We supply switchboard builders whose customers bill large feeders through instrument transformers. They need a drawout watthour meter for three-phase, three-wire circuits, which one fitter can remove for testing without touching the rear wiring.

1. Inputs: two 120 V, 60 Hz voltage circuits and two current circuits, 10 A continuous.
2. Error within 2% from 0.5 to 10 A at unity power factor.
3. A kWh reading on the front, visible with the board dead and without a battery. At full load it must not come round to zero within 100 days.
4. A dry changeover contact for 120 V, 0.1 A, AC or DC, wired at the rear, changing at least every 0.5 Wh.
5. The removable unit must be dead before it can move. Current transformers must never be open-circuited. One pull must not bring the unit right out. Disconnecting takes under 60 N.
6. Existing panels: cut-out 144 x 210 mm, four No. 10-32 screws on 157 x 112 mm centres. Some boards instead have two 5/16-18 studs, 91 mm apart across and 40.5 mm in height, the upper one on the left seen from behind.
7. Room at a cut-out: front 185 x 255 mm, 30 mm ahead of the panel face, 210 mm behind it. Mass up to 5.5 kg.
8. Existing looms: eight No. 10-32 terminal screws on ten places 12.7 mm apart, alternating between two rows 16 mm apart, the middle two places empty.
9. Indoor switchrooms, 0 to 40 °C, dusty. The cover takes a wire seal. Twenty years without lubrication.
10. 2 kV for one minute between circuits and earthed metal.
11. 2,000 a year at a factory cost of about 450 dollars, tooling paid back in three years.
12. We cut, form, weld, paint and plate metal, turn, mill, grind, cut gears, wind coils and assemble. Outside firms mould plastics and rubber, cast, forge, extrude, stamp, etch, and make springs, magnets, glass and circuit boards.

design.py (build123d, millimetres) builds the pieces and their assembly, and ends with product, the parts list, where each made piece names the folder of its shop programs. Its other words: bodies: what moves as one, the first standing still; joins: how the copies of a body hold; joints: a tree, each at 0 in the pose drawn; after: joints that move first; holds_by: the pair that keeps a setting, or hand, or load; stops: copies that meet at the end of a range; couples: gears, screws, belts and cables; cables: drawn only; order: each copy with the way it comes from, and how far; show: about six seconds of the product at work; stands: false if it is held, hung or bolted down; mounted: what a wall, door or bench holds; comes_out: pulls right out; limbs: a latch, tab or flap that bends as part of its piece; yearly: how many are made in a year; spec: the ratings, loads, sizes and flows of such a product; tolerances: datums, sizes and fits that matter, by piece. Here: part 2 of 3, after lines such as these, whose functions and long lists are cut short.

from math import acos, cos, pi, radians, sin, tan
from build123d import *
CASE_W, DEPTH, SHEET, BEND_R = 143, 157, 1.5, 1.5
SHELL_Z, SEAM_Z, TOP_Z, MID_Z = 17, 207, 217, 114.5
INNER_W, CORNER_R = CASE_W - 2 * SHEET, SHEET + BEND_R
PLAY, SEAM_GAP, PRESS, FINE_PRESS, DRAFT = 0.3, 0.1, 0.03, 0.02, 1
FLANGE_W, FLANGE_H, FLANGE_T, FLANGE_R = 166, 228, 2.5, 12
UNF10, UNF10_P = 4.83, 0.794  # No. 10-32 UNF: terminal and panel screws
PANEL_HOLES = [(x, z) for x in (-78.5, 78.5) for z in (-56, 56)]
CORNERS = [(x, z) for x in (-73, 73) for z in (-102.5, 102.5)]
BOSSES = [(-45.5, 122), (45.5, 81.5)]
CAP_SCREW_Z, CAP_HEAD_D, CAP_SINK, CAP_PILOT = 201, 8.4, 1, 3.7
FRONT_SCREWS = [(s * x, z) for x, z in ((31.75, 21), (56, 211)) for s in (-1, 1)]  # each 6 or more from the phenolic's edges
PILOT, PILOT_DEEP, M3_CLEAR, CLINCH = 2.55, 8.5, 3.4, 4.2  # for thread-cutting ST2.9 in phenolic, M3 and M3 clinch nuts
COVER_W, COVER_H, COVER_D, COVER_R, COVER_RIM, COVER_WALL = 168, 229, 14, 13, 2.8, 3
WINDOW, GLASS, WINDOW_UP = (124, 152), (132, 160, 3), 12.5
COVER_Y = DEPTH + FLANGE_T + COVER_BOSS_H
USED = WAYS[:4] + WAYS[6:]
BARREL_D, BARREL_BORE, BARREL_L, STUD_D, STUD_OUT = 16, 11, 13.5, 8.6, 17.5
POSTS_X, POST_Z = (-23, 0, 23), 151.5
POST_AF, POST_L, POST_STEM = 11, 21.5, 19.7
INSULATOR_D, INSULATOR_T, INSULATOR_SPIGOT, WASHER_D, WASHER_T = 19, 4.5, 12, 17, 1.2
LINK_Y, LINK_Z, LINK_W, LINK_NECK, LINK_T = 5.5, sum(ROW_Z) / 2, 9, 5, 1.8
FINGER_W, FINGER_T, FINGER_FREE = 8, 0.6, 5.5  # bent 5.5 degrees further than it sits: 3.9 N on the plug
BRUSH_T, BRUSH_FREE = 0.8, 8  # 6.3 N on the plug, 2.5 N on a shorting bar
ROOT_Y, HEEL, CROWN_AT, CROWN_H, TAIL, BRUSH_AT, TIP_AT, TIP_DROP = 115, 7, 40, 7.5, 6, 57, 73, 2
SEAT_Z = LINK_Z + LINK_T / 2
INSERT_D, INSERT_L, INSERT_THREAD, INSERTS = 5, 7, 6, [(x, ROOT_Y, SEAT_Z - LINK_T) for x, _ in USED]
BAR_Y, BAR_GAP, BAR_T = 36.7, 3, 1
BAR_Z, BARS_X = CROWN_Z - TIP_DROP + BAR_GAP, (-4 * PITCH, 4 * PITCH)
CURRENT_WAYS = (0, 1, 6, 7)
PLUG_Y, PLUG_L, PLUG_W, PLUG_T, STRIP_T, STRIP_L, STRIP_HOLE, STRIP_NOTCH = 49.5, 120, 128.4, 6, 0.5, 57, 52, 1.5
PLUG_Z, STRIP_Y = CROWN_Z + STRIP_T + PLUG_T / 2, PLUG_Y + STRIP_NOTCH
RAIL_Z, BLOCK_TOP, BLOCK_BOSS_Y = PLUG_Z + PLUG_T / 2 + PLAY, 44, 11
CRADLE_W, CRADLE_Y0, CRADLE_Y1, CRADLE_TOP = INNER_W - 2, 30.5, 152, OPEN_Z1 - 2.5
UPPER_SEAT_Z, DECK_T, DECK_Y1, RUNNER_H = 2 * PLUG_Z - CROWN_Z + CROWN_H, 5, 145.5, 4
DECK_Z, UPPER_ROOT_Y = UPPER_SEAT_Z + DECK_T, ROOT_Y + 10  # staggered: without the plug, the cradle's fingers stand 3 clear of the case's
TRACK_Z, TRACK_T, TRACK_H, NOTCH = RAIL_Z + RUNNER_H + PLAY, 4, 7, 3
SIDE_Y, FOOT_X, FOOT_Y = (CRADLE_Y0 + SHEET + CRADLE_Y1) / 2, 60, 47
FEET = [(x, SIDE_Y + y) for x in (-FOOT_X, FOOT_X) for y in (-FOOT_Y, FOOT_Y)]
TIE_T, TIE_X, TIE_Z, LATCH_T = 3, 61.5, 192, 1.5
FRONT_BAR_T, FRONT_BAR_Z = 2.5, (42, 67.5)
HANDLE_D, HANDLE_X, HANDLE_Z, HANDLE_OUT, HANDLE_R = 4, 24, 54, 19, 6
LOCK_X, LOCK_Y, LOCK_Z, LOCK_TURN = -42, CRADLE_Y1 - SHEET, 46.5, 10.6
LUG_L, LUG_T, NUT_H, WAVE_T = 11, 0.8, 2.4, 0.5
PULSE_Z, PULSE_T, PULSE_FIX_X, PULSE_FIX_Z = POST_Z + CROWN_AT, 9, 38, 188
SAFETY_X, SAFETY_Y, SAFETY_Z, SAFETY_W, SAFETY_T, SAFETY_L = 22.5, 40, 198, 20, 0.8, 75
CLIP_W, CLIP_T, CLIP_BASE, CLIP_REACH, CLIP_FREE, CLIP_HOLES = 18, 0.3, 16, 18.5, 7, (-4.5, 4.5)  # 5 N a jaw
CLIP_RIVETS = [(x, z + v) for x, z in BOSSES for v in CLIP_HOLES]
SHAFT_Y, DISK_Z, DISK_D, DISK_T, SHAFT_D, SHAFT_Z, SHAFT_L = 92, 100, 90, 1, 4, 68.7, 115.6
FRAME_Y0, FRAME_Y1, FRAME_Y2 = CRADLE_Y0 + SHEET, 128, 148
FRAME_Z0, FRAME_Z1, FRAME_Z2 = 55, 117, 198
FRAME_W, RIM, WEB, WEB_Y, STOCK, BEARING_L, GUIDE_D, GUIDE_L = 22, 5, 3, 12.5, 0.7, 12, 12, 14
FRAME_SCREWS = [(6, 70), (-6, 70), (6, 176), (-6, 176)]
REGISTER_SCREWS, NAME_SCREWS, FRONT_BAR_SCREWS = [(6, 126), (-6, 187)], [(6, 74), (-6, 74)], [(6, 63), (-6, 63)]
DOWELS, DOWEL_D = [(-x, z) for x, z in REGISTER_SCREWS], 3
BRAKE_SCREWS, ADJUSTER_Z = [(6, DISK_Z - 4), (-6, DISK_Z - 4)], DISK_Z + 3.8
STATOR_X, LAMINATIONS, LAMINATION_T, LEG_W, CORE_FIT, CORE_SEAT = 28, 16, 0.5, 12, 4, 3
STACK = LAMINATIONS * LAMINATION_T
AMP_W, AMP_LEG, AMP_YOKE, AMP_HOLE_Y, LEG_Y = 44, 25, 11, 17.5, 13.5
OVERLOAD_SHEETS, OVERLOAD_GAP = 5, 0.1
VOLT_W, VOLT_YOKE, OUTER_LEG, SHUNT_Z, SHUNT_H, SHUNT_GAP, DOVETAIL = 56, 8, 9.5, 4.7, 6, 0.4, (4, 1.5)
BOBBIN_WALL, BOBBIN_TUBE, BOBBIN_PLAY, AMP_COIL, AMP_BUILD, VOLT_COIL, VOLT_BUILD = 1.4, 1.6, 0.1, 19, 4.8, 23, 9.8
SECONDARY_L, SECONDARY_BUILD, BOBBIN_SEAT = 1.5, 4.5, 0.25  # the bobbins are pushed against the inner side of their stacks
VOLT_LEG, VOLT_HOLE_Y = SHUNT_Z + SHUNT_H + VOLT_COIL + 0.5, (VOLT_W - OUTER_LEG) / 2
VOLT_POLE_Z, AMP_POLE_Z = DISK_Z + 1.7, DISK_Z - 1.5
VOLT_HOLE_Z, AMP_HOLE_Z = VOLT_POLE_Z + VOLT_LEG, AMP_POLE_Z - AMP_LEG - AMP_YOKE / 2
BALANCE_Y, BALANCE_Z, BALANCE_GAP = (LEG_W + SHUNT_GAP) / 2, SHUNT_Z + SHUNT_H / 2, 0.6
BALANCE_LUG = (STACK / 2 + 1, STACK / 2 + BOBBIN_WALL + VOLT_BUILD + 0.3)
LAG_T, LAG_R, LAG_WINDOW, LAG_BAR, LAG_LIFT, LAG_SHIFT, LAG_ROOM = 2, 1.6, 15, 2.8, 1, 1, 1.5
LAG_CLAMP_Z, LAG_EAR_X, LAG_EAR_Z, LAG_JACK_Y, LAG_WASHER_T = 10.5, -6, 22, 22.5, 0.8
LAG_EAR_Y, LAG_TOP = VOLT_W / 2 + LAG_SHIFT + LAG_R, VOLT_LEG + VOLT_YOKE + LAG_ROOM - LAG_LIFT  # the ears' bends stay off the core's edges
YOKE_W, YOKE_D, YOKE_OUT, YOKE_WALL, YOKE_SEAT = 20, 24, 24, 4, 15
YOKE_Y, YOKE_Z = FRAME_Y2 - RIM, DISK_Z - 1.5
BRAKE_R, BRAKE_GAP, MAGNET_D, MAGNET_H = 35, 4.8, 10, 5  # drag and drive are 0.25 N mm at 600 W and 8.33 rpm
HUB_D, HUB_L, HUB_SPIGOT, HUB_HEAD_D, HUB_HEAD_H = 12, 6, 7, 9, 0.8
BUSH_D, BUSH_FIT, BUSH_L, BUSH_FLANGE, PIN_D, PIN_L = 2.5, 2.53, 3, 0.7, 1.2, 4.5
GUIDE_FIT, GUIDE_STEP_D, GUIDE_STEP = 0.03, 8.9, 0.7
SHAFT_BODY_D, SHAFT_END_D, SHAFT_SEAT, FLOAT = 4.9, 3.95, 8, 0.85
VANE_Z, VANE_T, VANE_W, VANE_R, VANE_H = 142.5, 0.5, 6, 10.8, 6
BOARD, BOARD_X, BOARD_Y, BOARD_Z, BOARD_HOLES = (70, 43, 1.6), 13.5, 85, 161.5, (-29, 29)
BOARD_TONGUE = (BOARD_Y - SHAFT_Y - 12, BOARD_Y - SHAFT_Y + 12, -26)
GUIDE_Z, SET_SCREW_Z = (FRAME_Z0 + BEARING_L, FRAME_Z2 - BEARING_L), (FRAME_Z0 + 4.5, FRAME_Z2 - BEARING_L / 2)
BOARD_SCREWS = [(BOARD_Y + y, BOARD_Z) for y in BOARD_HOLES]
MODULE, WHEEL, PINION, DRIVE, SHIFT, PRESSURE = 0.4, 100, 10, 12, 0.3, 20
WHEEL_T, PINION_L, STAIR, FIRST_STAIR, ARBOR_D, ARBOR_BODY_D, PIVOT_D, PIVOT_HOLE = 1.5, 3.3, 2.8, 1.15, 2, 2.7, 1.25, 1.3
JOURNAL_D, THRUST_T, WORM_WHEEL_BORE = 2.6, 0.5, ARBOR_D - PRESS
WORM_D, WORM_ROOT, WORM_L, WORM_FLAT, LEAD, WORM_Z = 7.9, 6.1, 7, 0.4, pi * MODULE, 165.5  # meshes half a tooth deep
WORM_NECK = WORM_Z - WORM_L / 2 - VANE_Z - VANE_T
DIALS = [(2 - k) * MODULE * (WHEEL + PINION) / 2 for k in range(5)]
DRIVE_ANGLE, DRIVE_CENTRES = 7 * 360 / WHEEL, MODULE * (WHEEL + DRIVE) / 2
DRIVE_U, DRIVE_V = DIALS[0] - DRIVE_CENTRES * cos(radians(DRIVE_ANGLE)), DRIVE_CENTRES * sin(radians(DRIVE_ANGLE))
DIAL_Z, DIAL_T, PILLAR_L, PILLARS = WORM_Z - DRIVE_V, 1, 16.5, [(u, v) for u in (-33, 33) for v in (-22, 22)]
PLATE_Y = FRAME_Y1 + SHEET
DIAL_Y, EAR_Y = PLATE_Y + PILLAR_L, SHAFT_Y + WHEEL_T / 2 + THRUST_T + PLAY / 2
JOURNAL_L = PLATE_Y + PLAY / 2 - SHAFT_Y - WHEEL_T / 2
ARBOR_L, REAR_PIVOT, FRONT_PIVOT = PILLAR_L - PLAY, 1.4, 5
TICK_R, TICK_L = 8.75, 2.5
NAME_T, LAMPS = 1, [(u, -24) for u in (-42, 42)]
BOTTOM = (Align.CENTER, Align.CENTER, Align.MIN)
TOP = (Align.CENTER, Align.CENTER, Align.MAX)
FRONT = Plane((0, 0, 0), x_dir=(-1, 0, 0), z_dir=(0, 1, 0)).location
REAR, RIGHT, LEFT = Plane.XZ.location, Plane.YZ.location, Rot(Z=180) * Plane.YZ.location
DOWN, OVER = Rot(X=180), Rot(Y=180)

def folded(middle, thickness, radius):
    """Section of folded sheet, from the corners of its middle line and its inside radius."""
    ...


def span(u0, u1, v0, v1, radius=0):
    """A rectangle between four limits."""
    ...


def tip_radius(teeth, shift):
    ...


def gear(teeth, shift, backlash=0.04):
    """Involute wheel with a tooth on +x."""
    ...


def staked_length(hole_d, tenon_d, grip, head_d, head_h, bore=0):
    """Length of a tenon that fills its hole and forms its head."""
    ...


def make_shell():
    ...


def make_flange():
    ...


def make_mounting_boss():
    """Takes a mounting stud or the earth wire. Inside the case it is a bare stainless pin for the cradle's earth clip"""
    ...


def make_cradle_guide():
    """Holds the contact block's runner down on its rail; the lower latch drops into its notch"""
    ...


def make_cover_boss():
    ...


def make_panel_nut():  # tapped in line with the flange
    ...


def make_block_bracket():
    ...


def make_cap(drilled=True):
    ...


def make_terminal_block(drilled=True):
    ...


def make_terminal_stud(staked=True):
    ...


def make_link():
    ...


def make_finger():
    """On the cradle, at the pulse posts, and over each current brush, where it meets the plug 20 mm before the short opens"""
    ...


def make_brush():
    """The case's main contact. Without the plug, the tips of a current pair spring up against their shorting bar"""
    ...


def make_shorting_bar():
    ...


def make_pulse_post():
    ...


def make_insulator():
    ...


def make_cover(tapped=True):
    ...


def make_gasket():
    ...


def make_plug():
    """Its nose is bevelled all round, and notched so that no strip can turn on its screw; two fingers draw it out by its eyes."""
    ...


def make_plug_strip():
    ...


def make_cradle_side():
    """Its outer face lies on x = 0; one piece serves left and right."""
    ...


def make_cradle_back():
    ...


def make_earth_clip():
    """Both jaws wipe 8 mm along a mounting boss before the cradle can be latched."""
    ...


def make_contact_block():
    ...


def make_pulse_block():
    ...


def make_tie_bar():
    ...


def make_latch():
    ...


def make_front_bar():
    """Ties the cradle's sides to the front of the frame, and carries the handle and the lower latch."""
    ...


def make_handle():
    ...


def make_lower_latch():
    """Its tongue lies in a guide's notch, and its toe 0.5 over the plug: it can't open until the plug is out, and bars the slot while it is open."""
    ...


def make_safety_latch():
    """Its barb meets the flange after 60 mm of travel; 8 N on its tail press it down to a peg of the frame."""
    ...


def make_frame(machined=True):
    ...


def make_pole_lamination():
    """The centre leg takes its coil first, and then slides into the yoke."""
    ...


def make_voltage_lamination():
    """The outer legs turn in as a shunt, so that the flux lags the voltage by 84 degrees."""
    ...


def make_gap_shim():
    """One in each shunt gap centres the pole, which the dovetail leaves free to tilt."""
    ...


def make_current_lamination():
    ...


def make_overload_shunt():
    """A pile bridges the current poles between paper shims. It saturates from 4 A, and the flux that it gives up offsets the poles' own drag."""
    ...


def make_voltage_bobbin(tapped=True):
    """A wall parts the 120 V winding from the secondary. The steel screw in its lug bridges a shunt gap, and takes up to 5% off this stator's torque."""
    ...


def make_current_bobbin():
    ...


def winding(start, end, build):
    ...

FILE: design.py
def make_lag_plate():
    """A shorted turn round the voltage pole, on clamp screws of its own. Two opposed screws shift it 1 each way for light load; two above lift it 0 to 2 for inductive load."""
    t, loop, spine = LAG_T / 2, LAG_WINDOW / 2 + LAG_BAR, LAG_T + LAG_R + 6
    inner, outer, ear = VOLT_HOLE_Y - 4.5, LAG_EAR_Y - LAG_R, LAG_EAR_Y + LAG_T / 2
    with BuildPart() as p:
        with BuildSketch():
            add(span(-STACK - 0.5 - LAG_BAR, spine, 0, loop))
            add(span(spine - 5, spine, 0, outer))
            add(span(-STACK - 0.5, 0.5, 0, LAG_WINDOW / 2), mode=Mode.SUBTRACT)
        extrude(amount=LAG_T)
        with BuildSketch(Plane.XZ.offset(-outer)):
            add(folded([(spine, t), (t, t), (t, LAG_EAR_Z + 5)], LAG_T, LAG_R))
        extrude(amount=outer - inner)
        with BuildSketch(Plane.XY.offset(LAG_EAR_Z)):
            add(folded([(t, inner), (t, ear), (LAG_EAR_X - 3.5, ear)], LAG_T, LAG_R))
        extrude(amount=5, both=True)
        with BuildSketch(Plane.YZ.offset(LAG_EAR_X)):
            add(folded([(ear, LAG_EAR_Z), (ear, LAG_TOP + t), (LAG_JACK_Y - 3.5, LAG_TOP + t)], LAG_T, LAG_R))
        extrude(amount=3.5, both=True)
        with BuildSketch(Plane.YZ), Locations((VOLT_HOLE_Y, LAG_CLAMP_Z)):  # square, so that shift and lift are free of each other
            RectangleRounded(3 + 2 * LAG_SHIFT, 3 + 2 * LAG_LIFT, 1.5)
        extrude(amount=LAG_T, mode=Mode.SUBTRACT)
        with Locations(Pos(LAG_EAR_X, ear, LAG_EAR_Z) * FRONT, Pos(LAG_EAR_X, LAG_JACK_Y, LAG_TOP + t)):
            Hole(1.5, LAG_T)
        mirror(about=Plane.XZ)
    return p.part


def shaft_flanks():
    """Each end as (r, z), up to its shoulder: hub and worm slide over the end, and are pressed only on a short seat."""
    shoulders = (DISK_Z + DISK_T / 2 + HUB_L - SHAFT_Z, VANE_Z - SHAFT_Z)
    return [[(SHAFT_END_D / 2, end), (SHAFT_END_D / 2, z + way * (SHAFT_SEAT + 1)), ((SHAFT_D + PRESS) / 2, z + way * SHAFT_SEAT), ((SHAFT_D + PRESS) / 2, z), (SHAFT_BODY_D / 2, z)]
            for end, z, way in zip((0, SHAFT_L), shoulders, (-1, 1))]


def make_shaft():
    lower, upper = shaft_flanks()
    with BuildPart() as p:
        with BuildSketch(Plane.XZ):
            Polygon((0, 0), *lower, *upper[::-1], (0, SHAFT_L), align=None)
        revolve(axis=Axis.Z)
        chamfer(p.edges().sort_by(Axis.Z)[0:1] + p.edges().sort_by(Axis.Z)[-1:], 0.3)
        with Locations((0, 0, 0), (0, 0, SHAFT_L)):
            Cylinder(BUSH_D / 2, 2 * (BUSH_L + 1.5), mode=Mode.SUBTRACT)
    return p.part


def make_hub(staked=True):
    with BuildPart() as p:
        Cylinder(HUB_D / 2, HUB_L, align=TOP)
        Cylinder(HUB_SPIGOT / 2, DISK_T if staked else staked_length(HUB_SPIGOT, HUB_SPIGOT, DISK_T, HUB_HEAD_D, HUB_HEAD_H, SHAFT_D), align=BOTTOM)
        if staked:
            with Locations((0, 0, DISK_T)):
                Cylinder(HUB_HEAD_D / 2, HUB_HEAD_H, align=BOTTOM)
        Hole(SHAFT_D / 2)
    return p.part


def make_disk():
    with BuildPart() as p:
        Cylinder(DISK_D / 2, DISK_T, align=BOTTOM)
        Hole(HUB_SPIGOT / 2 + 0.05)
        with PolarLocations(STATOR_X + STACK / 2, 2, 90):  # anti-creep holes
            Hole(1)
    return p.part


def make_vane():
    """Two bright flags stand up and two hang down, crosswise, so that K changes over every quarter turn: 0.3 Wh."""
    r, t = VANE_R - VANE_T / 2, VANE_T / 2
    with BuildPart() as p:
        for plane, tip in ((Plane.XZ, VANE_H), (Plane.YZ, VANE_T - VANE_H)):
            with BuildSketch(plane):
                add(folded([(-r, tip), (-r, t), (r, t), (r, tip)], VANE_T, VANE_T))
            extrude(amount=VANE_W / 2, both=True)
        Hole(SHAFT_D / 2 + 0.08)
    return p.part


def make_worm():
    """Single start, right hand; a crest faces -x at z = 0. Its neck clamps the vane on the shaft's shoulder."""
    flank = (WORM_D - WORM_ROOT + 0.2) / 2 * tan(radians(PRESSURE))
    with BuildPart() as groove:
        with BuildLine():
            Helix(LEAD, LEAD, WORM_ROOT / 2)
        with BuildSketch(Plane.XZ):
            Polygon((WORM_ROOT / 2, -WORM_FLAT / 2), (WORM_D / 2 + 0.1, -WORM_FLAT / 2 - flank),
                    (WORM_D / 2 + 0.1, WORM_FLAT / 2 + flank), (WORM_ROOT / 2, WORM_FLAT / 2), align=None)
        sweep(is_frenet=True)
    with BuildPart() as p:
        Cylinder(WORM_D / 2, WORM_L)
        for turn in range(-4, 4):
            add(groove.part.moved(Pos(Z=turn * LEAD)), mode=Mode.SUBTRACT)
        with Locations((0, 0, -WORM_L / 2)):
            Cylinder(WORM_ROOT / 2 - 0.05, WORM_NECK, align=TOP)
        Hole(SHAFT_D / 2)
    return p.part


def make_bushing():
    with BuildPart() as p:
        Cylinder(SHAFT_D / 2, BUSH_FLANGE, align=BOTTOM)
        Cylinder(BUSH_FIT / 2, BUSH_L, align=TOP)
        chamfer(p.edges().sort_by(Axis.Z)[0], 0.4)
        Hole(PIN_D / 2 + 0.05)
    return p.part


def make_guide():
    """Its shoulder stops the rotor's end play, and centres the outer suspension magnet."""
    with BuildPart() as p:
        Cylinder(GUIDE_D / 2 - GUIDE_FIT, GUIDE_L, align=TOP)
        chamfer(p.edges().sort_by(Axis.Z)[-1], 0.4)
        Cylinder(GUIDE_STEP_D / 2, GUIDE_STEP, align=BOTTOM)
        Cylinder(PIN_D / 2, PIN_L, align=BOTTOM)
        chamfer(p.edges().sort_by(Axis.Z)[-1], 0.3)
    return p.part


def make_brake_yoke():
    """The lower magnet rides on a bolt that sets the drag from +50 to -18%; a screw from the front trims the last 2.5%."""
    with BuildPart() as p:
        with BuildSketch():
            add(span(-YOKE_OUT / 2, YOKE_OUT / 2, 0, YOKE_D))
            add(span(YOKE_WALL - YOKE_OUT / 2, YOKE_OUT / 2 - YOKE_WALL, YOKE_WALL, YOKE_D), mode=Mode.SUBTRACT)
        extrude(amount=YOKE_W / 2, both=True)
        with Locations(Plane.XZ):
            with Locations(*[(z - YOKE_Z, x) for x, z in BRAKE_SCREWS]):
                Hole(1.5, YOKE_WALL)
            with Locations((ADJUSTER_Z - YOKE_Z, 0)):
                Hole(2, YOKE_WALL)
        with Locations(Plane.YZ.offset(-YOKE_OUT / 2)), Locations((YOKE_Y - SHAFT_Y - BRAKE_R, 0)):
            Hole(4, YOKE_WALL)
    return p.part


def make_register_plate():
    """Its arm reaches back to carry the worm wheel's arbor."""
    ear = EAR_Y - FRAME_Y1 + SHEET / 2
    with BuildPart() as p:
        with BuildSketch():
            RectangleRounded(100, 54, 3)
            add(span(-11, 11, FRAME_Z1 + 5.4 - DIAL_Z, 36, 2))
        extrude(amount=SHEET)
        with BuildSketch(Plane.YZ.offset(DRIVE_U)):
            add(folded([(20, SHEET / 2), (32, SHEET / 2), (32, ear), (DRIVE_V - 5, ear)], SHEET, BEND_R))
        extrude(amount=5, both=True)
        with Locations(*[(u, 0) for u in DIALS]):
            Hole(PIVOT_HOLE / 2)
        with Locations((DRIVE_U, DRIVE_V)):
            Hole(JOURNAL_D / 2 + 0.05)
        with Locations(*PILLARS):
            Hole(CLINCH / 2)
        with Locations(*[(-x, z - DIAL_Z) for x, z in REGISTER_SCREWS]):
            Hole(M3_CLEAR / 2)
        with Locations(*[(-x, z - DIAL_Z) for x, z in DOWELS]):  # the dowels fix the worm's mesh
            Hole(DOWEL_D / 2 + 0.05)
    return p.part


def make_dial(engraved=True):
    with BuildPart() as p:
        with BuildSketch():
            RectangleRounded(114, 52, 3)
        extrude(amount=DIAL_T)
        with Locations(*[(u, 0) for u in DIALS]):
            Hole(PIVOT_HOLE / 2)
        with Locations(*PILLARS):
            Hole(1.6)
        if engraved:
            with BuildSketch(Plane.XY.offset(DIAL_T)), Locations(*[(u, 0) for u in DIALS]), PolarLocations(TICK_R, 10, 90):
                Rectangle(TICK_L, 0.2)
            extrude(amount=-0.3, mode=Mode.SUBTRACT)
    return p.part


def arbor(stair):
    """Its shoulder sets the wheel square on its stair; the pinion follows and clamps it."""
    with BuildPart() as p:
        Cylinder((ARBOR_D + FINE_PRESS) / 2, ARBOR_L, align=BOTTOM)
        Cylinder(ARBOR_BODY_D / 2, FIRST_STAIR + stair * STAIR, align=BOTTOM)
        chamfer(p.edges().sort_by(Axis.Z)[0:1] + p.edges().sort_by(Axis.Z)[-1:], 0.1)
        with Locations((0, 0, -REAR_PIVOT)):
            Cylinder(PIVOT_D / 2, REAR_PIVOT + ARBOR_L + FRONT_PIVOT, align=BOTTOM)
        chamfer(p.edges().sort_by(Axis.Z)[-1], 0.2)
    return p.part


def make_first_arbor():
    return arbor(0)


def make_second_arbor():
    return arbor(1)


def make_third_arbor():
    return arbor(2)


def make_fourth_arbor():
    return arbor(3)


def make_fifth_arbor():
    return arbor(4)


def make_worm_arbor():
    """Wheel and pinion are pressed home against the journal, whose length leaves the end shake."""
    with BuildPart() as p:
        with Locations((0, 0, PINION_L)):
            Cylinder((ARBOR_D + FINE_PRESS) / 2, PINION_L + JOURNAL_L + WHEEL_T + 1, align=TOP)
        chamfer(p.edges().filter_by(GeomType.CIRCLE), 0.3)
        Cylinder(JOURNAL_D / 2, JOURNAL_L, align=TOP)
    return p.part


def make_wheel(toothed=True, bore=ARBOR_D):
    with BuildPart() as p:
        with BuildSketch():
            add(gear(WHEEL, -SHIFT)) if toothed else Circle(tip_radius(WHEEL, -SHIFT))
            Circle(bore / 2, mode=Mode.SUBTRACT)
            with PolarLocations(10.5, 4):
                Circle(5, mode=Mode.SUBTRACT)
        extrude(amount=WHEEL_T)
    return p.part


def make_worm_wheel(toothed=True):
    """Acetal is light on the journal and runs dry on the worm, so that the light-load adjusters can offset the friction."""
    return make_wheel(toothed, WORM_WHEEL_BORE)


def pinion(teeth):
    with BuildPart() as p:
        with BuildSketch():
            add(gear(teeth, SHIFT))
            Circle(ARBOR_D / 2, mode=Mode.SUBTRACT)
        extrude(amount=PINION_L)
    return p.part


def make_dial_pinion():
    return pinion(PINION)


def make_drive_pinion():
    return pinion(DRIVE)


def make_pointer():
    with BuildPart() as p:
        with BuildSketch():
            Polygon((-1.2, 0), (1.2, 0), (0.45, 8.5), (-0.45, 8.5), align=None)
        extrude(amount=1)
        Cylinder(1.8, 3, align=BOTTOM)
        Hole(PIVOT_D / 2 + 0.04)
    return p.part

def board_outline():
    """Its tongue carries the lower sensor down between the core bosses."""
    with BuildSketch() as outline:
        Rectangle(*BOARD[:2])
        add(span(*BOARD_TONGUE, 0))
        fillet(outline.vertices(), 1)
    return outline.sketch


def make_pulse_board():
    with BuildPart() as p:
        extrude(board_outline(), BOARD[2])
        with Locations(*[(u, 0) for u in BOARD_HOLES]):
            Hole(1.6)
    return p.part


def make_nameplate():
    with BuildPart() as p:
        with BuildSketch():
            add(span(-57, 57, FRONT_BAR_Z[1] + 0.5 - DISK_Z, FRAME_Z1 + 2 - DISK_Z, 3))
            SlotOverall(76, 5, mode=Mode.SUBTRACT)
            RectangleRounded(21, 20, 3, mode=Mode.SUBTRACT)
        extrude(amount=NAME_T)
        with Locations(*[(x, z - DISK_Z) for x, z in NAME_SCREWS]):
            Hole(M3_CLEAR / 2)
        with Locations(*LAMPS):
            Hole(4.1)
    return p.part


# ---------------------------------------------------------------- bought parts
def screw(d, length, head_d, head_h, crown=0.4, slot=0):
    with BuildPart() as p:
        Cylinder(head_d / 2, head_h, align=BOTTOM)
        fillet(p.edges().sort_by(Axis.Z)[-1], crown)
        Cylinder(d / 2, length, align=TOP)
        if slot:
            with Locations((0, 0, head_h)):
                Box(head_d, slot, head_h, mode=Mode.SUBTRACT)
    return p.part


def dome_screw(d, length, head_d, head_h, slot):
    with BuildPart() as p:
        with BuildSketch(Plane.XZ):
            with BuildLine():
                Polyline((0, head_h), (0, -length), (d / 2, -length), (d / 2, 0), (head_d / 2, 0), (head_d / 2, 0.6))
                TangentArc((0, head_h), (head_d / 2, 0.6), tangent=(1, 0))
            make_face()
        revolve(axis=Axis.Z)
        with Locations((0, 0, head_h)):
            Box(head_d, slot, 1.2 * head_h, mode=Mode.SUBTRACT)
    return p.part


def flat_screw():
    with BuildPart() as p:
        Cone(CAP_HEAD_D / 2 - CAP_SINK, CAP_HEAD_D / 2, CAP_SINK, align=TOP)
        Cylinder(2.1, 13, align=TOP)
        Box(CAP_HEAD_D, 1.1, 1.6, mode=Mode.SUBTRACT)
    return p.part


def ring(outside, bore, height):
    with BuildPart() as p:
        Cylinder(outside / 2, height, align=BOTTOM)
        if bore:
            Hole(bore / 2)
    return p.part


def nut(flats, d, height):
    with BuildPart() as p:
        with BuildSketch():
            RegularPolygon(flats / 2, 6, major_radius=False)
        extrude(amount=height)
        Hole(d / 2)
    return p.part


def clinch_nut():
    with BuildPart() as p:
        Cylinder(3.15, 1.5, align=BOTTOM)
        Cylinder(CLINCH / 2, 0.9, align=TOP)
        Hole(1.5)
    return p.part


def insert():
    """Link and brush are clamped on its face, metal to metal: the contact doesn't hang on the phenolic, and a worn brush is unscrewed."""
    with BuildPart() as p:
        Cylinder(INSERT_D / 2, INSERT_L, align=TOP)
        Hole(1.5, INSERT_THREAD)
    return p.part


def bolt(d, length, flats, head_h):
    with BuildPart() as p:
        with BuildSketch():
            RegularPolygon(flats / 2, 6, major_radius=False)
        extrude(amount=head_h)
        Cylinder(d / 2, length, align=TOP)
    return p.part


def ring_lug():
    with BuildPart() as p:
        with BuildSketch():
            Circle(3.25)
            add(span(-2, 2, 0, LUG_L))
        extrude(amount=LUG_T)
        with Locations((0, LUG_L - 2.5, 2.1)):
            Cylinder(1.9, 5, rotation=(90, 0, 0))
        Hole(1.6)
    return p.part


def shoulder_screw(shoulder, length):
    with BuildPart() as p:
        with Locations((0, 0, shoulder)):
            add(screw(4, shoulder, 7, 1.8, slot=0.8))
        Cylinder(1.5, length, align=TOP)
    return p.part


def sealing_screw():
    """Waisted, so that it stays in the cover. The seal's wire runs through the heads of two neighbours."""
    with BuildPart() as p:
        add(screw(3, 18, 12, 7, slot=1.2))
        with Locations((0, 0, -18)):
            Cylinder(2, 4.5, align=BOTTOM)
        with Locations(Pos(Z=2) * REAR):
            Hole(0.9)
    return p.part


def rivet(d, grip):
    r, h = 0.875 * d, 0.6 * d
    with BuildPart() as p:
        with BuildSketch(Plane.XZ):
            with BuildLine():
                Polyline((r, 0), (d / 2, 0), (d / 2, -grip), (r, -grip))
                TangentArc((0, h), (r, 0), tangent=(1, 0))
                TangentArc((0, -grip - h), (r, -grip), tangent=(1, 0))
                Line((0, h), (0, -grip - h))
            make_face()
        revolve(axis=Axis.Z)
    return p.part


# ---------------------------------------------------------------- assembly
SIDES = (Rot(Z=180), Rot())  # left and right stator
POST_Y = -INSULATOR_T - WASHER_T
PULSE_Y, TIE_Y = CRADLE_Y0 - PULSE_T, CRADLE_Y1 + TIE_T
COIL_X, VOLT_TOP, AMP_FOOT = STATOR_X + STACK / 2 + BOBBIN_SEAT, VOLT_HOLE_Z - BOBBIN_PLAY, AMP_POLE_Z - AMP_LEG + BOBBIN_PLAY
MAGNET_Z = YOKE_Z + YOKE_OUT / 2 - YOKE_WALL - MAGNET_H  # the upper magnet's face

if __name__ == "__main__":
    axis = Pos(0, SHAFT_Y, 0)
    register = Pos(0, 0, DIAL_Z) * FRONT
    stairs = [register * Pos(u, 0, PLATE_Y + PLAY / 2 + FIRST_STAIR + k * STAIR) for k, u in enumerate(DIALS)]
    volt_coil = Pos(COIL_X, 0, VOLT_TOP) * DOWN
    brake = Pos(0, SHAFT_Y + BRAKE_R, 0)
    amp_coils = [Pos(COIL_X, y, AMP_FOOT) for y in (-LEG_Y, LEG_Y)]
    arbors = [register * Pos(u, 0, PLATE_Y + PLAY / 2) for u in DIALS]
    lag_plates = [axis * side * Pos(STATOR_X + STACK, 0, VOLT_POLE_Z + LAG_LIFT) for side in SIDES]
    lag_clamps = [plate * Pos(0, s * VOLT_HOLE_Y, LAG_CLAMP_Z) * RIGHT for plate in lag_plates for s in (-1, 1)]
    balancers = [axis * side * Pos(COIL_X, -BALANCE_Y, VOLT_POLE_Z + BALANCE_Z) * RIGHT for side in SIDES]
    roots = [Pos(x, ROOT_Y, SEAT_Z + BRUSH_T + FINGER_T * (k in CURRENT_WAYS)) for k, (x, _) in enumerate(USED)]
    studs = [Pos(x, UPPER_ROOT_Y, DECK_Z) for x, _ in USED]
    latches = [Pos(0, TIE_Y, TIE_Z) * FRONT, Pos(LOCK_X, LOCK_Y, LOCK_Z) * FRONT]
    sheets = [STATOR_X + k * LAMINATION_T for k in range(LAMINATIONS)]
    pan = {length: screw(3, length, 5.6, 2.4, 1.2) for length in (6, 8, 10, 12, 16)}
    grub, m3_nut = Cylinder(1.5, 6, align=TOP), nut(5.5, 3, NUT_H)
    tapping, short_tapping = screw(2.9, 9.5, 5.5, 2.4, 1.2), screw(2.9, 6.5, 5.5, 2.4, 1.2)
    finger, insulator, wheel = make_finger(), make_insulator(), make_wheel()

    def copies(piece, places):
        return [place * piece for place in places]

    assembly = Compound(children=[
        Location() * make_shell(),  # Shell-1
        Pos(0, DEPTH, MID_Z) * FRONT * make_flange(),  # Flange-1
        *copies(make_mounting_boss(), [Pos(x, 0, z) * REAR for x, z in BOSSES]),  # Mounting boss
        *copies(make_cover_boss(), [Pos(x, DEPTH + FLANGE_T, MID_Z + z) * FRONT for x, z in CORNERS]),  # Cover boss
        *copies(make_panel_nut(), [Pos(x, DEPTH + FLANGE_T, MID_Z + z) * FRONT for x, z in PANEL_HOLES]),  # Panel nut
        Pos(0, SHEET, BLOCK_TOP) * make_block_bracket(),  # Block bracket-1
        *copies(make_cradle_guide(), [Pos(x, 0, TRACK_Z) * RIGHT for x in (-INNER_W / 2, INNER_W / 2 - TRACK_T)]),  # Cradle guide
        Pos(Z=SEAM_Z) * make_cap(),  # Cap-1
        Pos(Z=CAP_SCREW_Z) * REAR * Rot(Z=97) * flat_screw(),  # Cap screw-1
        Location() * make_terminal_block(),  # Terminal block-1
        *copies(make_link(), [Pos(x, LINK_Y, LINK_Z) * (OVER if z < LINK_Z else Rot()) for x, z in USED]),  # Link
        *copies(make_terminal_stud(), [Pos(x, LINK_Y, z) * REAR * Rot(Z=30) for x, z in USED]),  # Terminal stud
        *copies(screw(UNF10, 6.4, 9, 2.4, 0.7, 1.2), [Pos(x, -STUD_OUT, z) * REAR * Rot(Z=105 + 5 * k) for k, (x, z) in enumerate(USED)]),  # Terminal screw
        *copies(make_brush(), [Pos(x, ROOT_Y, SEAT_Z) * Rot(Z=180) for x, _ in USED]),  # Brush
        *copies(finger, [Pos(USED[k][0], ROOT_Y, SEAT_Z + BRUSH_T) * Rot(Z=180) for k in CURRENT_WAYS]),  # Finger
        *copies(finger, [stud * Pos(Z=-DECK_T) * DOWN for stud in studs]),  # Finger
        *copies(finger, [Pos(x, PULSE_Y, PULSE_Z) * REAR * Rot(Z=180) for x in POSTS_X]),  # Finger
        *copies(make_shorting_bar(), [Pos(x, BAR_Y, BAR_Z) for x in BARS_X]),  # Shorting bar
        *copies(insert(), [Pos(at) for at in INSERTS]),  # Insert
        *copies(ring(7, 3.2, WAVE_T), roots),  # Brush washer
        *copies(pan[8], [root * Pos(Z=WAVE_T) for root in roots]),  # Brush screw
        *copies(tapping, [Pos(x, BAR_Y, BAR_Z + BAR_T) for x in BARS_X] + [Pos(0, BLOCK_BOSS_Y, BLOCK_TOP + SHEET)]),  # Tapping screw
        *copies(tapping, [Pos(x, DEPTH + FLANGE_T, z) * FRONT for x, z in FRONT_SCREWS]),  # Tapping screw
        *copies(tapping, [Pos(x, y, DECK_Z + SHEET) for x, y in FEET]),  # Tapping screw
        *copies(insulator, [Pos(x, 0, POST_Z) * REAR for x in POSTS_X] + [Pos(x, SHEET, POST_Z) * FRONT for x in POSTS_X]),  # Insulator
        *copies(ring(WASHER_D, 5.3, WASHER_T), [Pos(x, -INSULATOR_T, POST_Z) * REAR for x in POSTS_X]),  # Post washer
        *copies(ring(WASHER_D, 5.3, WASHER_T), [Pos(x, SHEET + INSULATOR_T, POST_Z) * FRONT for x in POSTS_X]),  # Post washer
        *copies(make_pulse_post(), [Pos(x, POST_Y, POST_Z) * REAR * Rot(Z=turn) for x, turn in zip(POSTS_X, (5, 20, 0))]),  # Pulse post
        *copies(nut(8, 5, 4.7), [Pos(x, SHEET - POST_Y, POST_Z) * FRONT for x in POSTS_X]),  # Post nut
        *copies(dome_screw(4, 6, 8.4, 3, 1.1), [Pos(x, POST_Y - POST_L, POST_Z) * REAR * Rot(Z=115) for x in POSTS_X]),  # Post screw
        Pos(0, COVER_Y, MID_Z) * FRONT * make_cover(),  # Cover-1
        Pos(0, DEPTH + FLANGE_T, MID_Z) * FRONT * make_gasket(),  # Gasket-1
        Pos(0, COVER_Y + COVER_D - COVER_WALL - 0.1, MID_Z + WINDOW_UP) * FRONT * Box(*GLASS, align=TOP),  # Glass-1
        *copies(sealing_screw(), [Pos(x, COVER_Y + COVER_D, MID_Z + z) * FRONT for x, z in CORNERS]),  # Cover screw
        Pos(0, PLUG_Y, PLUG_Z) * make_plug(),  # Plug-1
        *copies(make_plug_strip(), [Pos(x, STRIP_Y, PLUG_Z) for x, _ in USED]),  # Plug strip
        *copies(pan[10], [Pos(x, STRIP_Y + STRIP_HOLE, PLUG_Z + PLUG_T / 2 + STRIP_T) for x, _ in USED]),  # Strip screw
        *copies(m3_nut, [Pos(x, STRIP_Y + STRIP_HOLE, PLUG_Z - PLUG_T / 2 - STRIP_T) * DOWN for x, _ in USED]),  # Strip nut
        *copies(make_cradle_side(), [Pos(0, SIDE_Y, DECK_Z) * side * Pos(X=CRADLE_W / 2) for side in SIDES]),  # Cradle side
        Pos(Y=CRADLE_Y0) * make_cradle_back(),  # Cradle back-1
        *copies(clinch_nut(), [Pos(x, CRADLE_Y1 - SHEET, TIE_Z) * REAR for x in (-TIE_X, TIE_X)]),  # Clinch nut
        *copies(clinch_nut(), [Pos(x, FRAME_Y0, PULSE_FIX_Z) * FRONT for x in (-PULSE_FIX_X, PULSE_FIX_X)] + [Pos(SAFETY_X, SAFETY_Y, SAFETY_Z - SHEET) * DOWN]),  # Clinch nut
        *copies(make_earth_clip(), [Pos(x, CRADLE_Y0, z) * REAR for x, z in BOSSES]),  # Earth clip
        *copies(rivet(3, SHEET + CLIP_T), [Pos(x, FRAME_Y0, z) * FRONT for x, z in CLIP_RIVETS]),  # Rivet
        Pos(Y=FRAME_Y2) * FRONT * make_front_bar(),  # Front bar-1
        Pos(0, FRAME_Y2, HANDLE_Z) * make_handle(),  # Handle-1
        Pos(Z=DECK_Z) * make_contact_block(),  # Contact block-1
        *copies(pan[12], [stud * Pos(Z=-DECK_T - FINGER_T) * DOWN for stud in studs]),  # Contact screw
        *copies(ring_lug(), [stud * Pos(Z=NUT_H) * Rot(Z=180) for stud in studs]),  # Ring lug
        *copies(ring(7, 3.2, WAVE_T), [stud * Pos(Z=NUT_H + LUG_T) for stud in studs]),  # Spring washer
        *copies(m3_nut, [stud * Pos(Z=z) for z in (0, NUT_H + LUG_T + WAVE_T) for stud in studs]),  # Lead nut
        Pos(0, CRADLE_Y0, PULSE_Z) * REAR * make_pulse_block(),  # Pulse block-1
        *copies(short_tapping, [Pos(x, PULSE_Y - FINGER_T, PULSE_Z) * REAR for x in POSTS_X]),  # Pulse screw
        *copies(pan[12], [Pos(x, PULSE_Y, PULSE_FIX_Z) * REAR for x in (-PULSE_FIX_X, PULSE_FIX_X)]),  # Screw M3x12
        Pos(0, CRADLE_Y1, TIE_Z) * FRONT * make_tie_bar(),  # Tie bar-1
        latches[0] * make_latch(),  # Latch-1
        latches[1] * make_lower_latch(),  # Lower latch-1
        *copies(ring(9, 4.3, WAVE_T), [latch * Pos(Z=LATCH_T) for latch in latches]),  # Wave washer
        *copies(shoulder_screw(LATCH_T + 0.8, 3), latches),  # Latch screw
        Pos(SAFETY_X, SAFETY_Y, SAFETY_Z) * make_safety_latch(),  # Safety latch-1
        Location() * make_frame(),  # Frame-1
        *copies(pan[8], [Pos(x, FRAME_Y2, z) * FRONT for x, z in BRAKE_SCREWS] + [Pos(x, TIE_Y, TIE_Z) * FRONT for x in (-TIE_X, TIE_X)]),  # Screw M3x8
        *copies(pan[8], [Pos(x, LOCK_Y, z) * FRONT for x, z in FRONT_BAR_SCREWS]),  # Screw M3x8
        *copies(ring(DOWEL_D, 0, 8), [Pos(x, FRAME_Y1 - 5.5, z) * FRONT for x, z in DOWELS]),  # Dowel
        *copies(make_voltage_lamination(), [axis * side * Pos(x, 0, VOLT_POLE_Z) * RIGHT for side in SIDES for x in sheets]),  # Voltage lamination
        *copies(make_pole_lamination(), [axis * side * Pos(x, 0, VOLT_POLE_Z) * RIGHT for side in SIDES for x in sheets]),  # Pole lamination
        *copies(make_gap_shim(), [axis * side * Pos(STATOR_X + STACK / 2, 0, VOLT_POLE_Z + BALANCE_Z) * way * Pos(Z=LEG_W / 2) for side in SIDES for way in (FRONT, REAR)]),  # Gap shim
        *copies(make_current_lamination(), [axis * side * Pos(x, 0, AMP_POLE_Z) * RIGHT * Rot(Z=180) for side in SIDES for x in sheets]),  # Current lamination
        *copies(make_overload_shunt(), [axis * side * Pos(STATOR_X + STACK / 2, 0, AMP_FOOT + AMP_COIL + k * LAMINATION_T) * Rot(Z=90) for side in SIDES for k in range(OVERLOAD_SHEETS)]),  # Overload shunt
        *copies(make_voltage_bobbin(), [axis * side * volt_coil for side in SIDES]),  # Voltage bobbin
        *copies(make_current_bobbin(), [axis * side * coil for side in SIDES for coil in amp_coils]),  # Current bobbin
        *copies(winding(2 * BOBBIN_WALL + SECONDARY_L, VOLT_COIL - BOBBIN_WALL, VOLT_BUILD), [axis * side * volt_coil for side in SIDES]),  # Voltage winding

        *copies(winding(BOBBIN_WALL, BOBBIN_WALL + SECONDARY_L, SECONDARY_BUILD), [axis * side * volt_coil for side in SIDES]),  # Lamp winding
        *copies(winding(BOBBIN_WALL, AMP_COIL - BOBBIN_WALL, AMP_BUILD), [axis * side * coil for side in SIDES for coil in amp_coils]),  # Current winding
        *copies(make_lag_plate(), lag_plates),  # Lag plate
        *copies(ring(9, 3.2, LAG_WASHER_T), [clamp * Pos(Z=LAG_T) for clamp in lag_clamps]),  # Lag washer
        *copies(pan[16], [clamp * Pos(Z=LAG_T + LAG_WASHER_T) for clamp in lag_clamps]),  # Lag clamp screw
        *copies(m3_nut, [clamp * Pos(Z=-STACK) * DOWN for clamp in lag_clamps]),  # Lag nut
        *copies(grub, [plate * Pos(LAG_EAR_X, 0, LAG_EAR_Z) * way * Pos(Z=VOLT_W / 2 + 6) for plate in lag_plates for way in (FRONT, REAR)]),  # Light load adjuster
        *copies(grub, [plate * Pos(LAG_EAR_X, s * LAG_JACK_Y, LAG_TOP - LAG_ROOM + 6) for plate in lag_plates for s in (-1, 1)]),  # Lag adjuster
        *copies(Cylinder(2, 16, align=TOP), [place * Pos(Z=STACK / 2 - BOBBIN_SEAT + BALANCE_GAP + 16) for place in balancers]),  # Balance adjuster
        *copies(shoulder_screw(STACK + 2, 6), [axis * side * Pos(STATOR_X - 2, s * y, z) * RIGHT for side in SIDES
                                            for y, z in ((VOLT_HOLE_Y, VOLT_HOLE_Z), (AMP_HOLE_Y, AMP_HOLE_Z)) for s in (-1, 1)]),  # Core screw
        axis * Pos(Z=SHAFT_Z) * make_shaft(),  # Shaft-1
        axis * Pos(Z=DISK_Z + DISK_T / 2) * DOWN * make_hub(),  # Hub-1
        axis * Pos(Z=DISK_Z - DISK_T / 2) * make_disk(),  # Disk-1
        axis * Pos(Z=VANE_Z) * make_vane(),  # Vane-1
        axis * Pos(Z=WORM_Z) * make_worm(),  # Worm-1
        *copies(make_bushing(), [axis * Pos(Z=SHAFT_Z) * DOWN, axis * Pos(Z=SHAFT_Z + SHAFT_L)]),  # Bushing
        axis * Pos(Z=GUIDE_Z[1] - 0.5 - FLOAT) * DOWN * ring(7, SHAFT_D + 0.1, 5),  # Inner magnet-1
        *copies(make_guide(), [axis * Pos(Z=GUIDE_Z[0]), axis * Pos(Z=GUIDE_Z[1]) * DOWN]),  # Guide
        axis * Pos(Z=GUIDE_Z[1]) * DOWN * ring(11.5, 9, 6),  # Outer magnet-1
        *copies(grub, [axis * Pos(GUIDE_D / 2 - GUIDE_FIT + 6, 0, z) * RIGHT for z in SET_SCREW_Z]),  # Set screw
        Pos(0, YOKE_Y, YOKE_Z) * RIGHT * Rot(Z=90) * make_brake_yoke(),  # Brake yoke-1
        *copies(ring(MAGNET_D, 0, MAGNET_H), [brake * Pos(Z=MAGNET_Z), brake * Pos(Z=MAGNET_Z - BRAKE_GAP) * DOWN]),  # Brake magnet
        brake * Pos(Z=MAGNET_Z) * ring(MAGNET_D + 0.5, MAGNET_D + 0.1, MAGNET_H),  # Compensator-1
        brake * Pos(Z=MAGNET_Z - BRAKE_GAP - MAGNET_H - 16) * DOWN * bolt(8, 16, 13, 5.3),  # Gap bolt-1
        brake * Pos(Z=YOKE_Z - YOKE_OUT / 2) * DOWN * nut(13, 8, 4),  # Gap nut-1
        Pos(0, FRAME_Y2 + 6, ADJUSTER_Z) * FRONT * Cylinder(2, 20, align=TOP),  # Full load adjuster-1
        *copies(nut(7, 4, 2.2), [Pos(0, FRAME_Y2, ADJUSTER_Z) * FRONT, *[place * Pos(Z=BALANCE_LUG[1]) for place in balancers]]),  # Lock nut
        register * Pos(Z=FRAME_Y1) * make_register_plate(),  # Register plate-1
        register * Pos(DRIVE_U, DRIVE_V, PLATE_Y + PLAY / 2) * make_worm_arbor(),  # Worm arbor-1
        register * Pos(DRIVE_U, DRIVE_V, PLATE_Y + PLAY / 2) * Rot(Z=-DRIVE_ANGLE) * make_drive_pinion(),  # Drive pinion-1
        arbors[0] * make_first_arbor(),  # First arbor-1
        arbors[1] * make_second_arbor(),  # Second arbor-1
        arbors[2] * make_third_arbor(),  # Third arbor-1
        arbors[3] * make_fourth_arbor(),  # Fourth arbor-1
        arbors[4] * make_fifth_arbor(),  # Fifth arbor-1
        *copies(wheel, [stair * Rot(Z=180 / WHEEL) for stair in stairs]),  # Wheel
        *copies(make_dial_pinion(), [stair * Pos(Z=WHEEL_T) for stair in stairs[:-1]]),  # Dial pinion
        register * Pos(DRIVE_U, DRIVE_V, SHAFT_Y - WHEEL_T / 2) * Rot(Z=180 / WHEEL) * make_worm_wheel(),  # Worm wheel-1
        register * Pos(DRIVE_U, DRIVE_V, SHAFT_Y + WHEEL_T / 2) * ring(6, 2.7, THRUST_T),  # Thrust washer-1
        *copies(ring(CLINCH, 3, SHEET + PILLAR_L), [register * Pos(u, v, FRAME_Y1) for u, v in PILLARS]),  # Pillar
        register * Pos(Z=DIAL_Y) * make_dial(),  # Dial-1
        *copies(make_pointer(), [register * Pos(u, 0, DIAL_Y + DIAL_T + 0.8) for u in DIALS]),  # Pointer
        Pos(BOARD_X + BOARD[2], BOARD_Y, BOARD_Z) * LEFT * make_pulse_board(),  # Pulse board-1
        Pos(0, FRAME_Y2, DISK_Z) * FRONT * make_nameplate(),  # Nameplate-1
        *copies(screw(8, 16, 10, 4, 3), [Pos(0, FRAME_Y2 + NAME_T, DISK_Z) * FRONT * Pos(u, v) for u, v in LAMPS]),  # Lamp
        *copies(nut(13, 8, 4), [Pos(0, FRAME_Y2 - 4, DISK_Z) * FRONT * Pos(u, v) for u, v in LAMPS]),  # Lamp nut
        *copies(pan[6], [register * Pos(u, v, DIAL_Y + DIAL_T) for u, v in PILLARS]),  # Screw M3x6
        *copies(pan[6], [Pos(x, PLATE_Y, z) * FRONT for x, z in REGISTER_SCREWS]),  # Screw M3x6
        *copies(pan[6], [Pos(BOARD_X + BOARD[2], y, z) * RIGHT for y, z in BOARD_SCREWS]),  # Screw M3x6
        *copies(pan[6], [Pos(x, FRAME_Y2 + NAME_T, z) * FRONT for x, z in NAME_SCREWS]),  # Screw M3x6
        *copies(pan[6], [Pos(x, CRADLE_Y0, z) * REAR for x, z in FRAME_SCREWS]),  # Screw M3x6
        *copies(pan[6], [Pos(SAFETY_X, SAFETY_Y, SAFETY_Z + SAFETY_T)]),  # Screw M3x6
    ])


def made(name, material, finish, **more):
    return {name: {"folder": name.lower().replace(" ", "_"), "material": material, "finish": finish, **more}}


def thread(male, d, pitch, z0, z1):
    return {"male": male, "d": d, "pitch": pitch, "from": [0, 0, z0], "to": [0, 0, z1]}


def names(piece, first, last=None):
    return [f"{piece}-{k}" for k in (range(first, last + 1) if last else range(1, first + 1))]


def put(what, way=None, travel=30):
    step = {"put": [what] if isinstance(what, str) else what}
    return step | {"from": way, "travel": travel} if way else step


def group(name, *steps):
    return {"group": name, "steps": list(steps)}


UP, BELOW, AHEAD, BEHIND = [0, 0, 1], [0, 0, -1], [0, 1, 0], [0, -1, 0]
PAINT, PHENOLIC, PLATED = "#26282a paint", "#242628 plastic", "#b9b48c plated metal"
ARBORS = [f"{rank} arbor" for rank in ("First", "Second", "Third", "Fourth", "Fifth")]


def arbor_gears(k):
    return [f"Wheel-{k}", f"Dial pinion-{k}"] if k < len(DIALS) else [f"Wheel-{k}"]


def terminal(k):
    return [group(f"terminal {k}", put(f"Link-{k}"), put(f"Terminal stud-{k}", BEHIND, 10)),
            {"put": [f"@terminal {k}"], "path": [[0, STUD_OUT + LINK_Y + 0.2, 0], [0, 0, 45]]}]


def cradle_contact(k):
    return [group(f"finger {k}", put(f"Finger-{k + 4}"), put(f"Contact screw-{k}", BELOW)), put(f"@finger {k}", BELOW), put(f"Lead nut-{k}", UP)]


def sheets_of(kind, side):
    return names(f"{kind} lamination", side * LAMINATIONS + 1, (side + 1) * LAMINATIONS)


def shunts_of(side):
    return names("Overload shunt", side * OVERLOAD_SHEETS + 1, (side + 1) * OVERLOAD_SHEETS)


def stator(side):
    out, inward, k = [2 * side - 1, 0, 0], [1 - 2 * side, 0, 0], side + 1

    def stack(kind):
        first, *rest = sheets_of(kind, side)
        return [put(first), *[put(sheet, out, 5) for sheet in rest]]

    def coil(former, windings, way):
        return [group(former, put(former), *[{"put": [wire], "in_place": "wound"} for wire in windings]), put(f"@{former}", way)]

    def pair(piece):
        return names(piece, 2 * k - 1, 2 * k)

    return [group(f"voltage core {k}", *stack("Voltage"),
                  group(f"pole {k}", *stack("Pole"), *coil(f"Voltage bobbin-{k}", [f"Voltage winding-{k}", f"Lamp winding-{k}"], BELOW), put(f"Lag plate-{k}", BELOW, 55)),
                  put(f"@pole {k}", out), put(pair("Gap shim"), inward), put(pair("Lag washer"), out), put(pair("Lag clamp screw"), out), put(pair("Lag nut"), inward),
                  *[put(screw, [0, way * out[0], 0]) for screw, way in zip(pair("Light load adjuster"), (1, -1))], put(pair("Lag adjuster"), UP),
                  put(f"Balance adjuster-{k}", out), put(f"Lock nut-{k + 1}", out)),
            group(f"current core {k}", *stack("Current"), *[step for n in (2 * k - 1, 2 * k) for step in coil(f"Current bobbin-{n}", [f"Current winding-{n}"], UP)],
                  *[put(sheet, UP, 10) for sheet in shunts_of(side)]),
            put(f"@voltage core {k}", out, 40), put(f"@current core {k}", out, 40), put(names("Core screw", 4 * k - 3, 4 * k), out)]


def lead(d, colour, *points):
    """A lead on the cradle, through the given points."""
    ways = [Vector(points[min(k + 1, len(points) - 1)]) - Vector(points[max(k - 1, 0)]) for k in range(len(points))]
    return {"d": d, "finish": f"{colour} plastic", "through": [["cradle", list(p), list(w.normalized())] for p, w in zip(points, ways)]}


def coil_faces(s, build):
    return [s * (COIL_X + way * (STACK / 2 + BOBBIN_WALL + build)) for way in (1, -1)]


def from_secondary(s, y):
    """Straight out between the bobbin's walls."""
    return [(x, SHAFT_Y + y, SECONDARY_Z) for x in (coil_faces(s, SECONDARY_BUILD)[0], 48 * s, 52 * s)]


def stator_leads(s):
    lane, y, z = [abs(x) * s for x, _ in USED[:4]], UPPER_ROOT_Y - LUG_L, DECK_Z + NUT_H + 2.1
    (amp_out, amp_in), (volt_out, volt_in) = coil_faces(s, AMP_BUILD), coil_faces(s, VOLT_BUILD)
    lamp = (s * LAMPS[1][0], FRAME_Y2 + NAME_T - 16, DISK_Z + LAMPS[1][1])
    return [lead(3, "black", (lane[0], y, z), (lane[0], y - 10, z + 4), (52 * s, y - 6, 76), (amp_out, SHAFT_Y + LEG_Y, 82)),
            lead(3, "black", (lane[1], y, z), (lane[1], y - 16, z + 2), (50 * s, y - 26, 72), (amp_out, SHAFT_Y - LEG_Y, 82)),
            lead(3, "black", (amp_in, SHAFT_Y - LEG_Y, 86), (amp_in - 5 * s, SHAFT_Y, 86), (amp_in, SHAFT_Y + LEG_Y, 86)),
            lead(1.6, "red", (lane[2], y, z), (lane[2], 70, z), (48 * s, 48, 70), (58 * s, 56, 104), (56 * s, 78, 120), (volt_out, SHAFT_Y - 4, 122)),
            lead(1.6, "red", (lane[3], y, z), (lane[3], 60, z), (18 * s, 38, 74), (15 * s, 38, 108), (11 * s, 70, 120), (volt_in, SHAFT_Y - 4, 122)),
            *[lead(1.2, "white", *from_secondary(s, 3 - k), ((60 + k) * s, 108, 116), ((54 + k) * s, 122, 84), (lamp[0] + k * s, *lamp[1:])) for k in (-2, 2)]]


UNSCREWED = {f"screw {k}": 7 * 360 for k in range(1, 5)}
COVER_OFF, PLUG_OUT = 295, 290
BOARD_BACK, SECONDARY_Z = BOARD_X + BOARD[2], VOLT_TOP - BOBBIN_WALL - SECONDARY_L / 2

product = {
    "name": "Drawout switchboard watthour meter",
    "yearly": 2000,
    "pieces": {
        **made("Shell", "steel DC01", PAINT),
        **made("Flange", "mild steel S235", PAINT),
        **made("Mounting boss", "stainless steel 304", PAINT),  # thread and pin are masked, and stay bright
        **made("Cover boss", "mild steel S235", PAINT),
        **made("Panel nut", "mild steel S235", PAINT),
        **made("Block bracket", "steel DC01", PAINT),
        **made("Cradle guide", "mild steel S235", PAINT),
        **made("Cap", "bakelite", "#303234 plastic"),
        **made("Terminal block", "bakelite", PHENOLIC),
        **made("Link", "brass C260", "tin"),
        **made("Terminal stud", "brass C260", "nickel", set=True),
        **made("Brush", "phosphor bronze", "silver", flexible=True),
        **made("Finger", "phosphor bronze", "silver", flexible=True),
        **made("Shorting bar", "brass C260", "silver"),
        **made("Insulator", "bakelite", "#5a3526 plastic"),
        **made("Pulse post", "brass C360", PLATED, threads=[thread(True, 5, 0.8, -POST_STEM, -2)]),
        **made("Cover", "melamine", "#c6c4c8 plastic"),
        **made("Gasket", "foam", "black rubber"),
        **made("Plug", "bakelite", PHENOLIC),
        **made("Plug strip", "brass C260", "silver"),
        **made("Cradle side", "steel DC01", "zinc steel"),
        **made("Cradle back", "steel DC01", "zinc steel"),
        **made("Earth clip", "phosphor bronze", "tin", flexible=True),
        **made("Front bar", "mild steel S235", "zinc steel"),
        **made("Handle", "mild steel S235", "zinc steel"),
        **made("Contact block", "bakelite", PHENOLIC),
        **made("Pulse block", "bakelite", PHENOLIC),
        **made("Tie bar", "mild steel S235", "zinc steel"),
        **made("Latch", "steel DC01", "zinc steel"),
        **made("Lower latch", "steel DC01", "zinc steel"),
        **made("Safety latch", "phosphor bronze", "bronze", flexible=True),
        **made("Frame", "aluminium A380", "aluminium"),
        **made("Voltage lamination", "electrical steel M400-50A", "blackened steel"),  # a phosphate coat insulates the sheets of all four kinds
        **made("Pole lamination", "electrical steel M400-50A", "blackened steel"),
        **made("Current lamination", "electrical steel M400-50A", "blackened steel"),
        **made("Overload shunt", "electrical steel M400-50A", "blackened steel"),
        **made("Voltage bobbin", "PBT-GF30 V0", "#d8d2bc plastic"),
        **made("Current bobbin", "PBT-GF30 V0", "#d8d2bc plastic"),
        **made("Lag plate", "copper", "copper"),
        **made("Shaft", "stainless steel 303", "stainless steel"),
        **made("Hub", "aluminium 6061-T4", "aluminium", set=True),
        **made("Disk", "aluminium 1050-H14", "aluminium"),
        **made("Vane", "aluminium 1050-H14", "aluminium"),
        **made("Worm", "stainless steel 303", "stainless steel"),
        **made("Bushing", "acetal (POM)", "white plastic"),
        **made("Guide", "stainless steel 303", "stainless steel"),
        **made("Brake yoke", "mild steel S235", "zinc steel"),
        **made("Register plate", "brass C260", "brass"),
        **made("Drive pinion", "brass C360", "brass"),
        **{name: piece for rank in ARBORS for name, piece in made(rank, "stainless steel 303", "stainless steel").items()},
        **made("Worm arbor", "stainless steel 303", "stainless steel"),
        **made("Wheel", "brass C260", "brass"),
        **made("Dial pinion", "brass C360", "brass"),
        **made("Dial", "aluminium 5052-H32", "aluminium"),
        **made("Pointer", "ABS", "black plastic"),
        **made("Pulse board", "FR4", "green plastic"),
        **made("Nameplate", "aluminium 5052-H32", "aluminium"),
        **made("Gap shim", "PET", "white plastic"),
        **made("Worm wheel", "acetal (POM)", "white plastic"),
        "Cap screw": {"bought": "slotted undercut flat head thread-cutting screw ST4.2x13", "material": "steel", "finish": "blackened steel", "threads": [thread(True, 4.2, -1.4, -CAP_SINK, -13)]},
        "Terminal screw": {"bought": "slotted binding head screw No. 10-32 x 1/4", "material": "brass", "finish": "#a3a568 plated metal", "threads": [thread(True, UNF10, UNF10_P, 0, -6.4)]},
        "Post screw": {"bought": "slotted round head screw M4x6", "material": "bronze", "finish": "#b08a68 metal", "threads": [thread(True, 4, 0.7, 0, -6)]},
        "Post washer": {"bought": "large brass washer 5.3 x 17 x 1.2", "material": "brass", "finish": PLATED},
        "Lag washer": {"bought": "large washer ISO 7093-1 M3, 3.2 x 9 x 0.8", "material": "steel", "finish": "zinc steel"},
        "Cover screw": {"bought": "captive knurled sealing screw M4x18, slotted and cross-drilled", "material": "steel", "finish": "blackened steel", "threads": [thread(True, 4, 0.7, -13.5, -18)]},
        **{name: {"bought": f"thread-cutting pan head screw ST2.9x{length}, type BT", "material": "steel", "finish": "zinc steel", "threads": [thread(True, 2.9, -1.06, 0, -length)]}
           for name, length in (("Tapping screw", 9.5), ("Pulse screw", 6.5))},
        "Insert": {"bought": "blind diamond-knurled moulding insert M3, 5 x 7", "material": "brass", "finish": "brass", "threads": [thread(False, 3, 0.5, 0, -INSERT_THREAD)]},
        "Core screw": {"bought": "slotted precision shoulder screw M3x6, shoulder 4 x 10, thread lock", "material": "steel", "finish": "zinc steel", "threads": [thread(True, 3, 0.5, 0, -6)]},
        "Contact screw": {"bought": "ISO7045 M3x12", "material": "brass", "finish": "tin"},
        "Lead nut": {"bought": "ISO4032 M3", "material": "brass", "finish": "tin"},  # two clamp each lug, metal to metal
        "Latch screw": {"bought": "slotted precision shoulder screw M3x3, shoulder 4 x 2.3 +0.05, thread lock", "material": "steel", "finish": "zinc steel", "threads": [thread(True, 3, 0.5, 0, -3)]},
        "Ring lug": {"bought": "crimp ring terminal M3 for 0.5 to 2.5 mm2", "material": "copper", "finish": "tin"},
        "Glass": {"bought": "glass pane 132 x 160 x 3", "material": "glass", "finish": "clear"},
        "Voltage winding": {"bought": "enamelled copper wire 0.16, 4200 turns for 120 V 1 W", "material": "copper", "finish": "copper", "grams": 60},
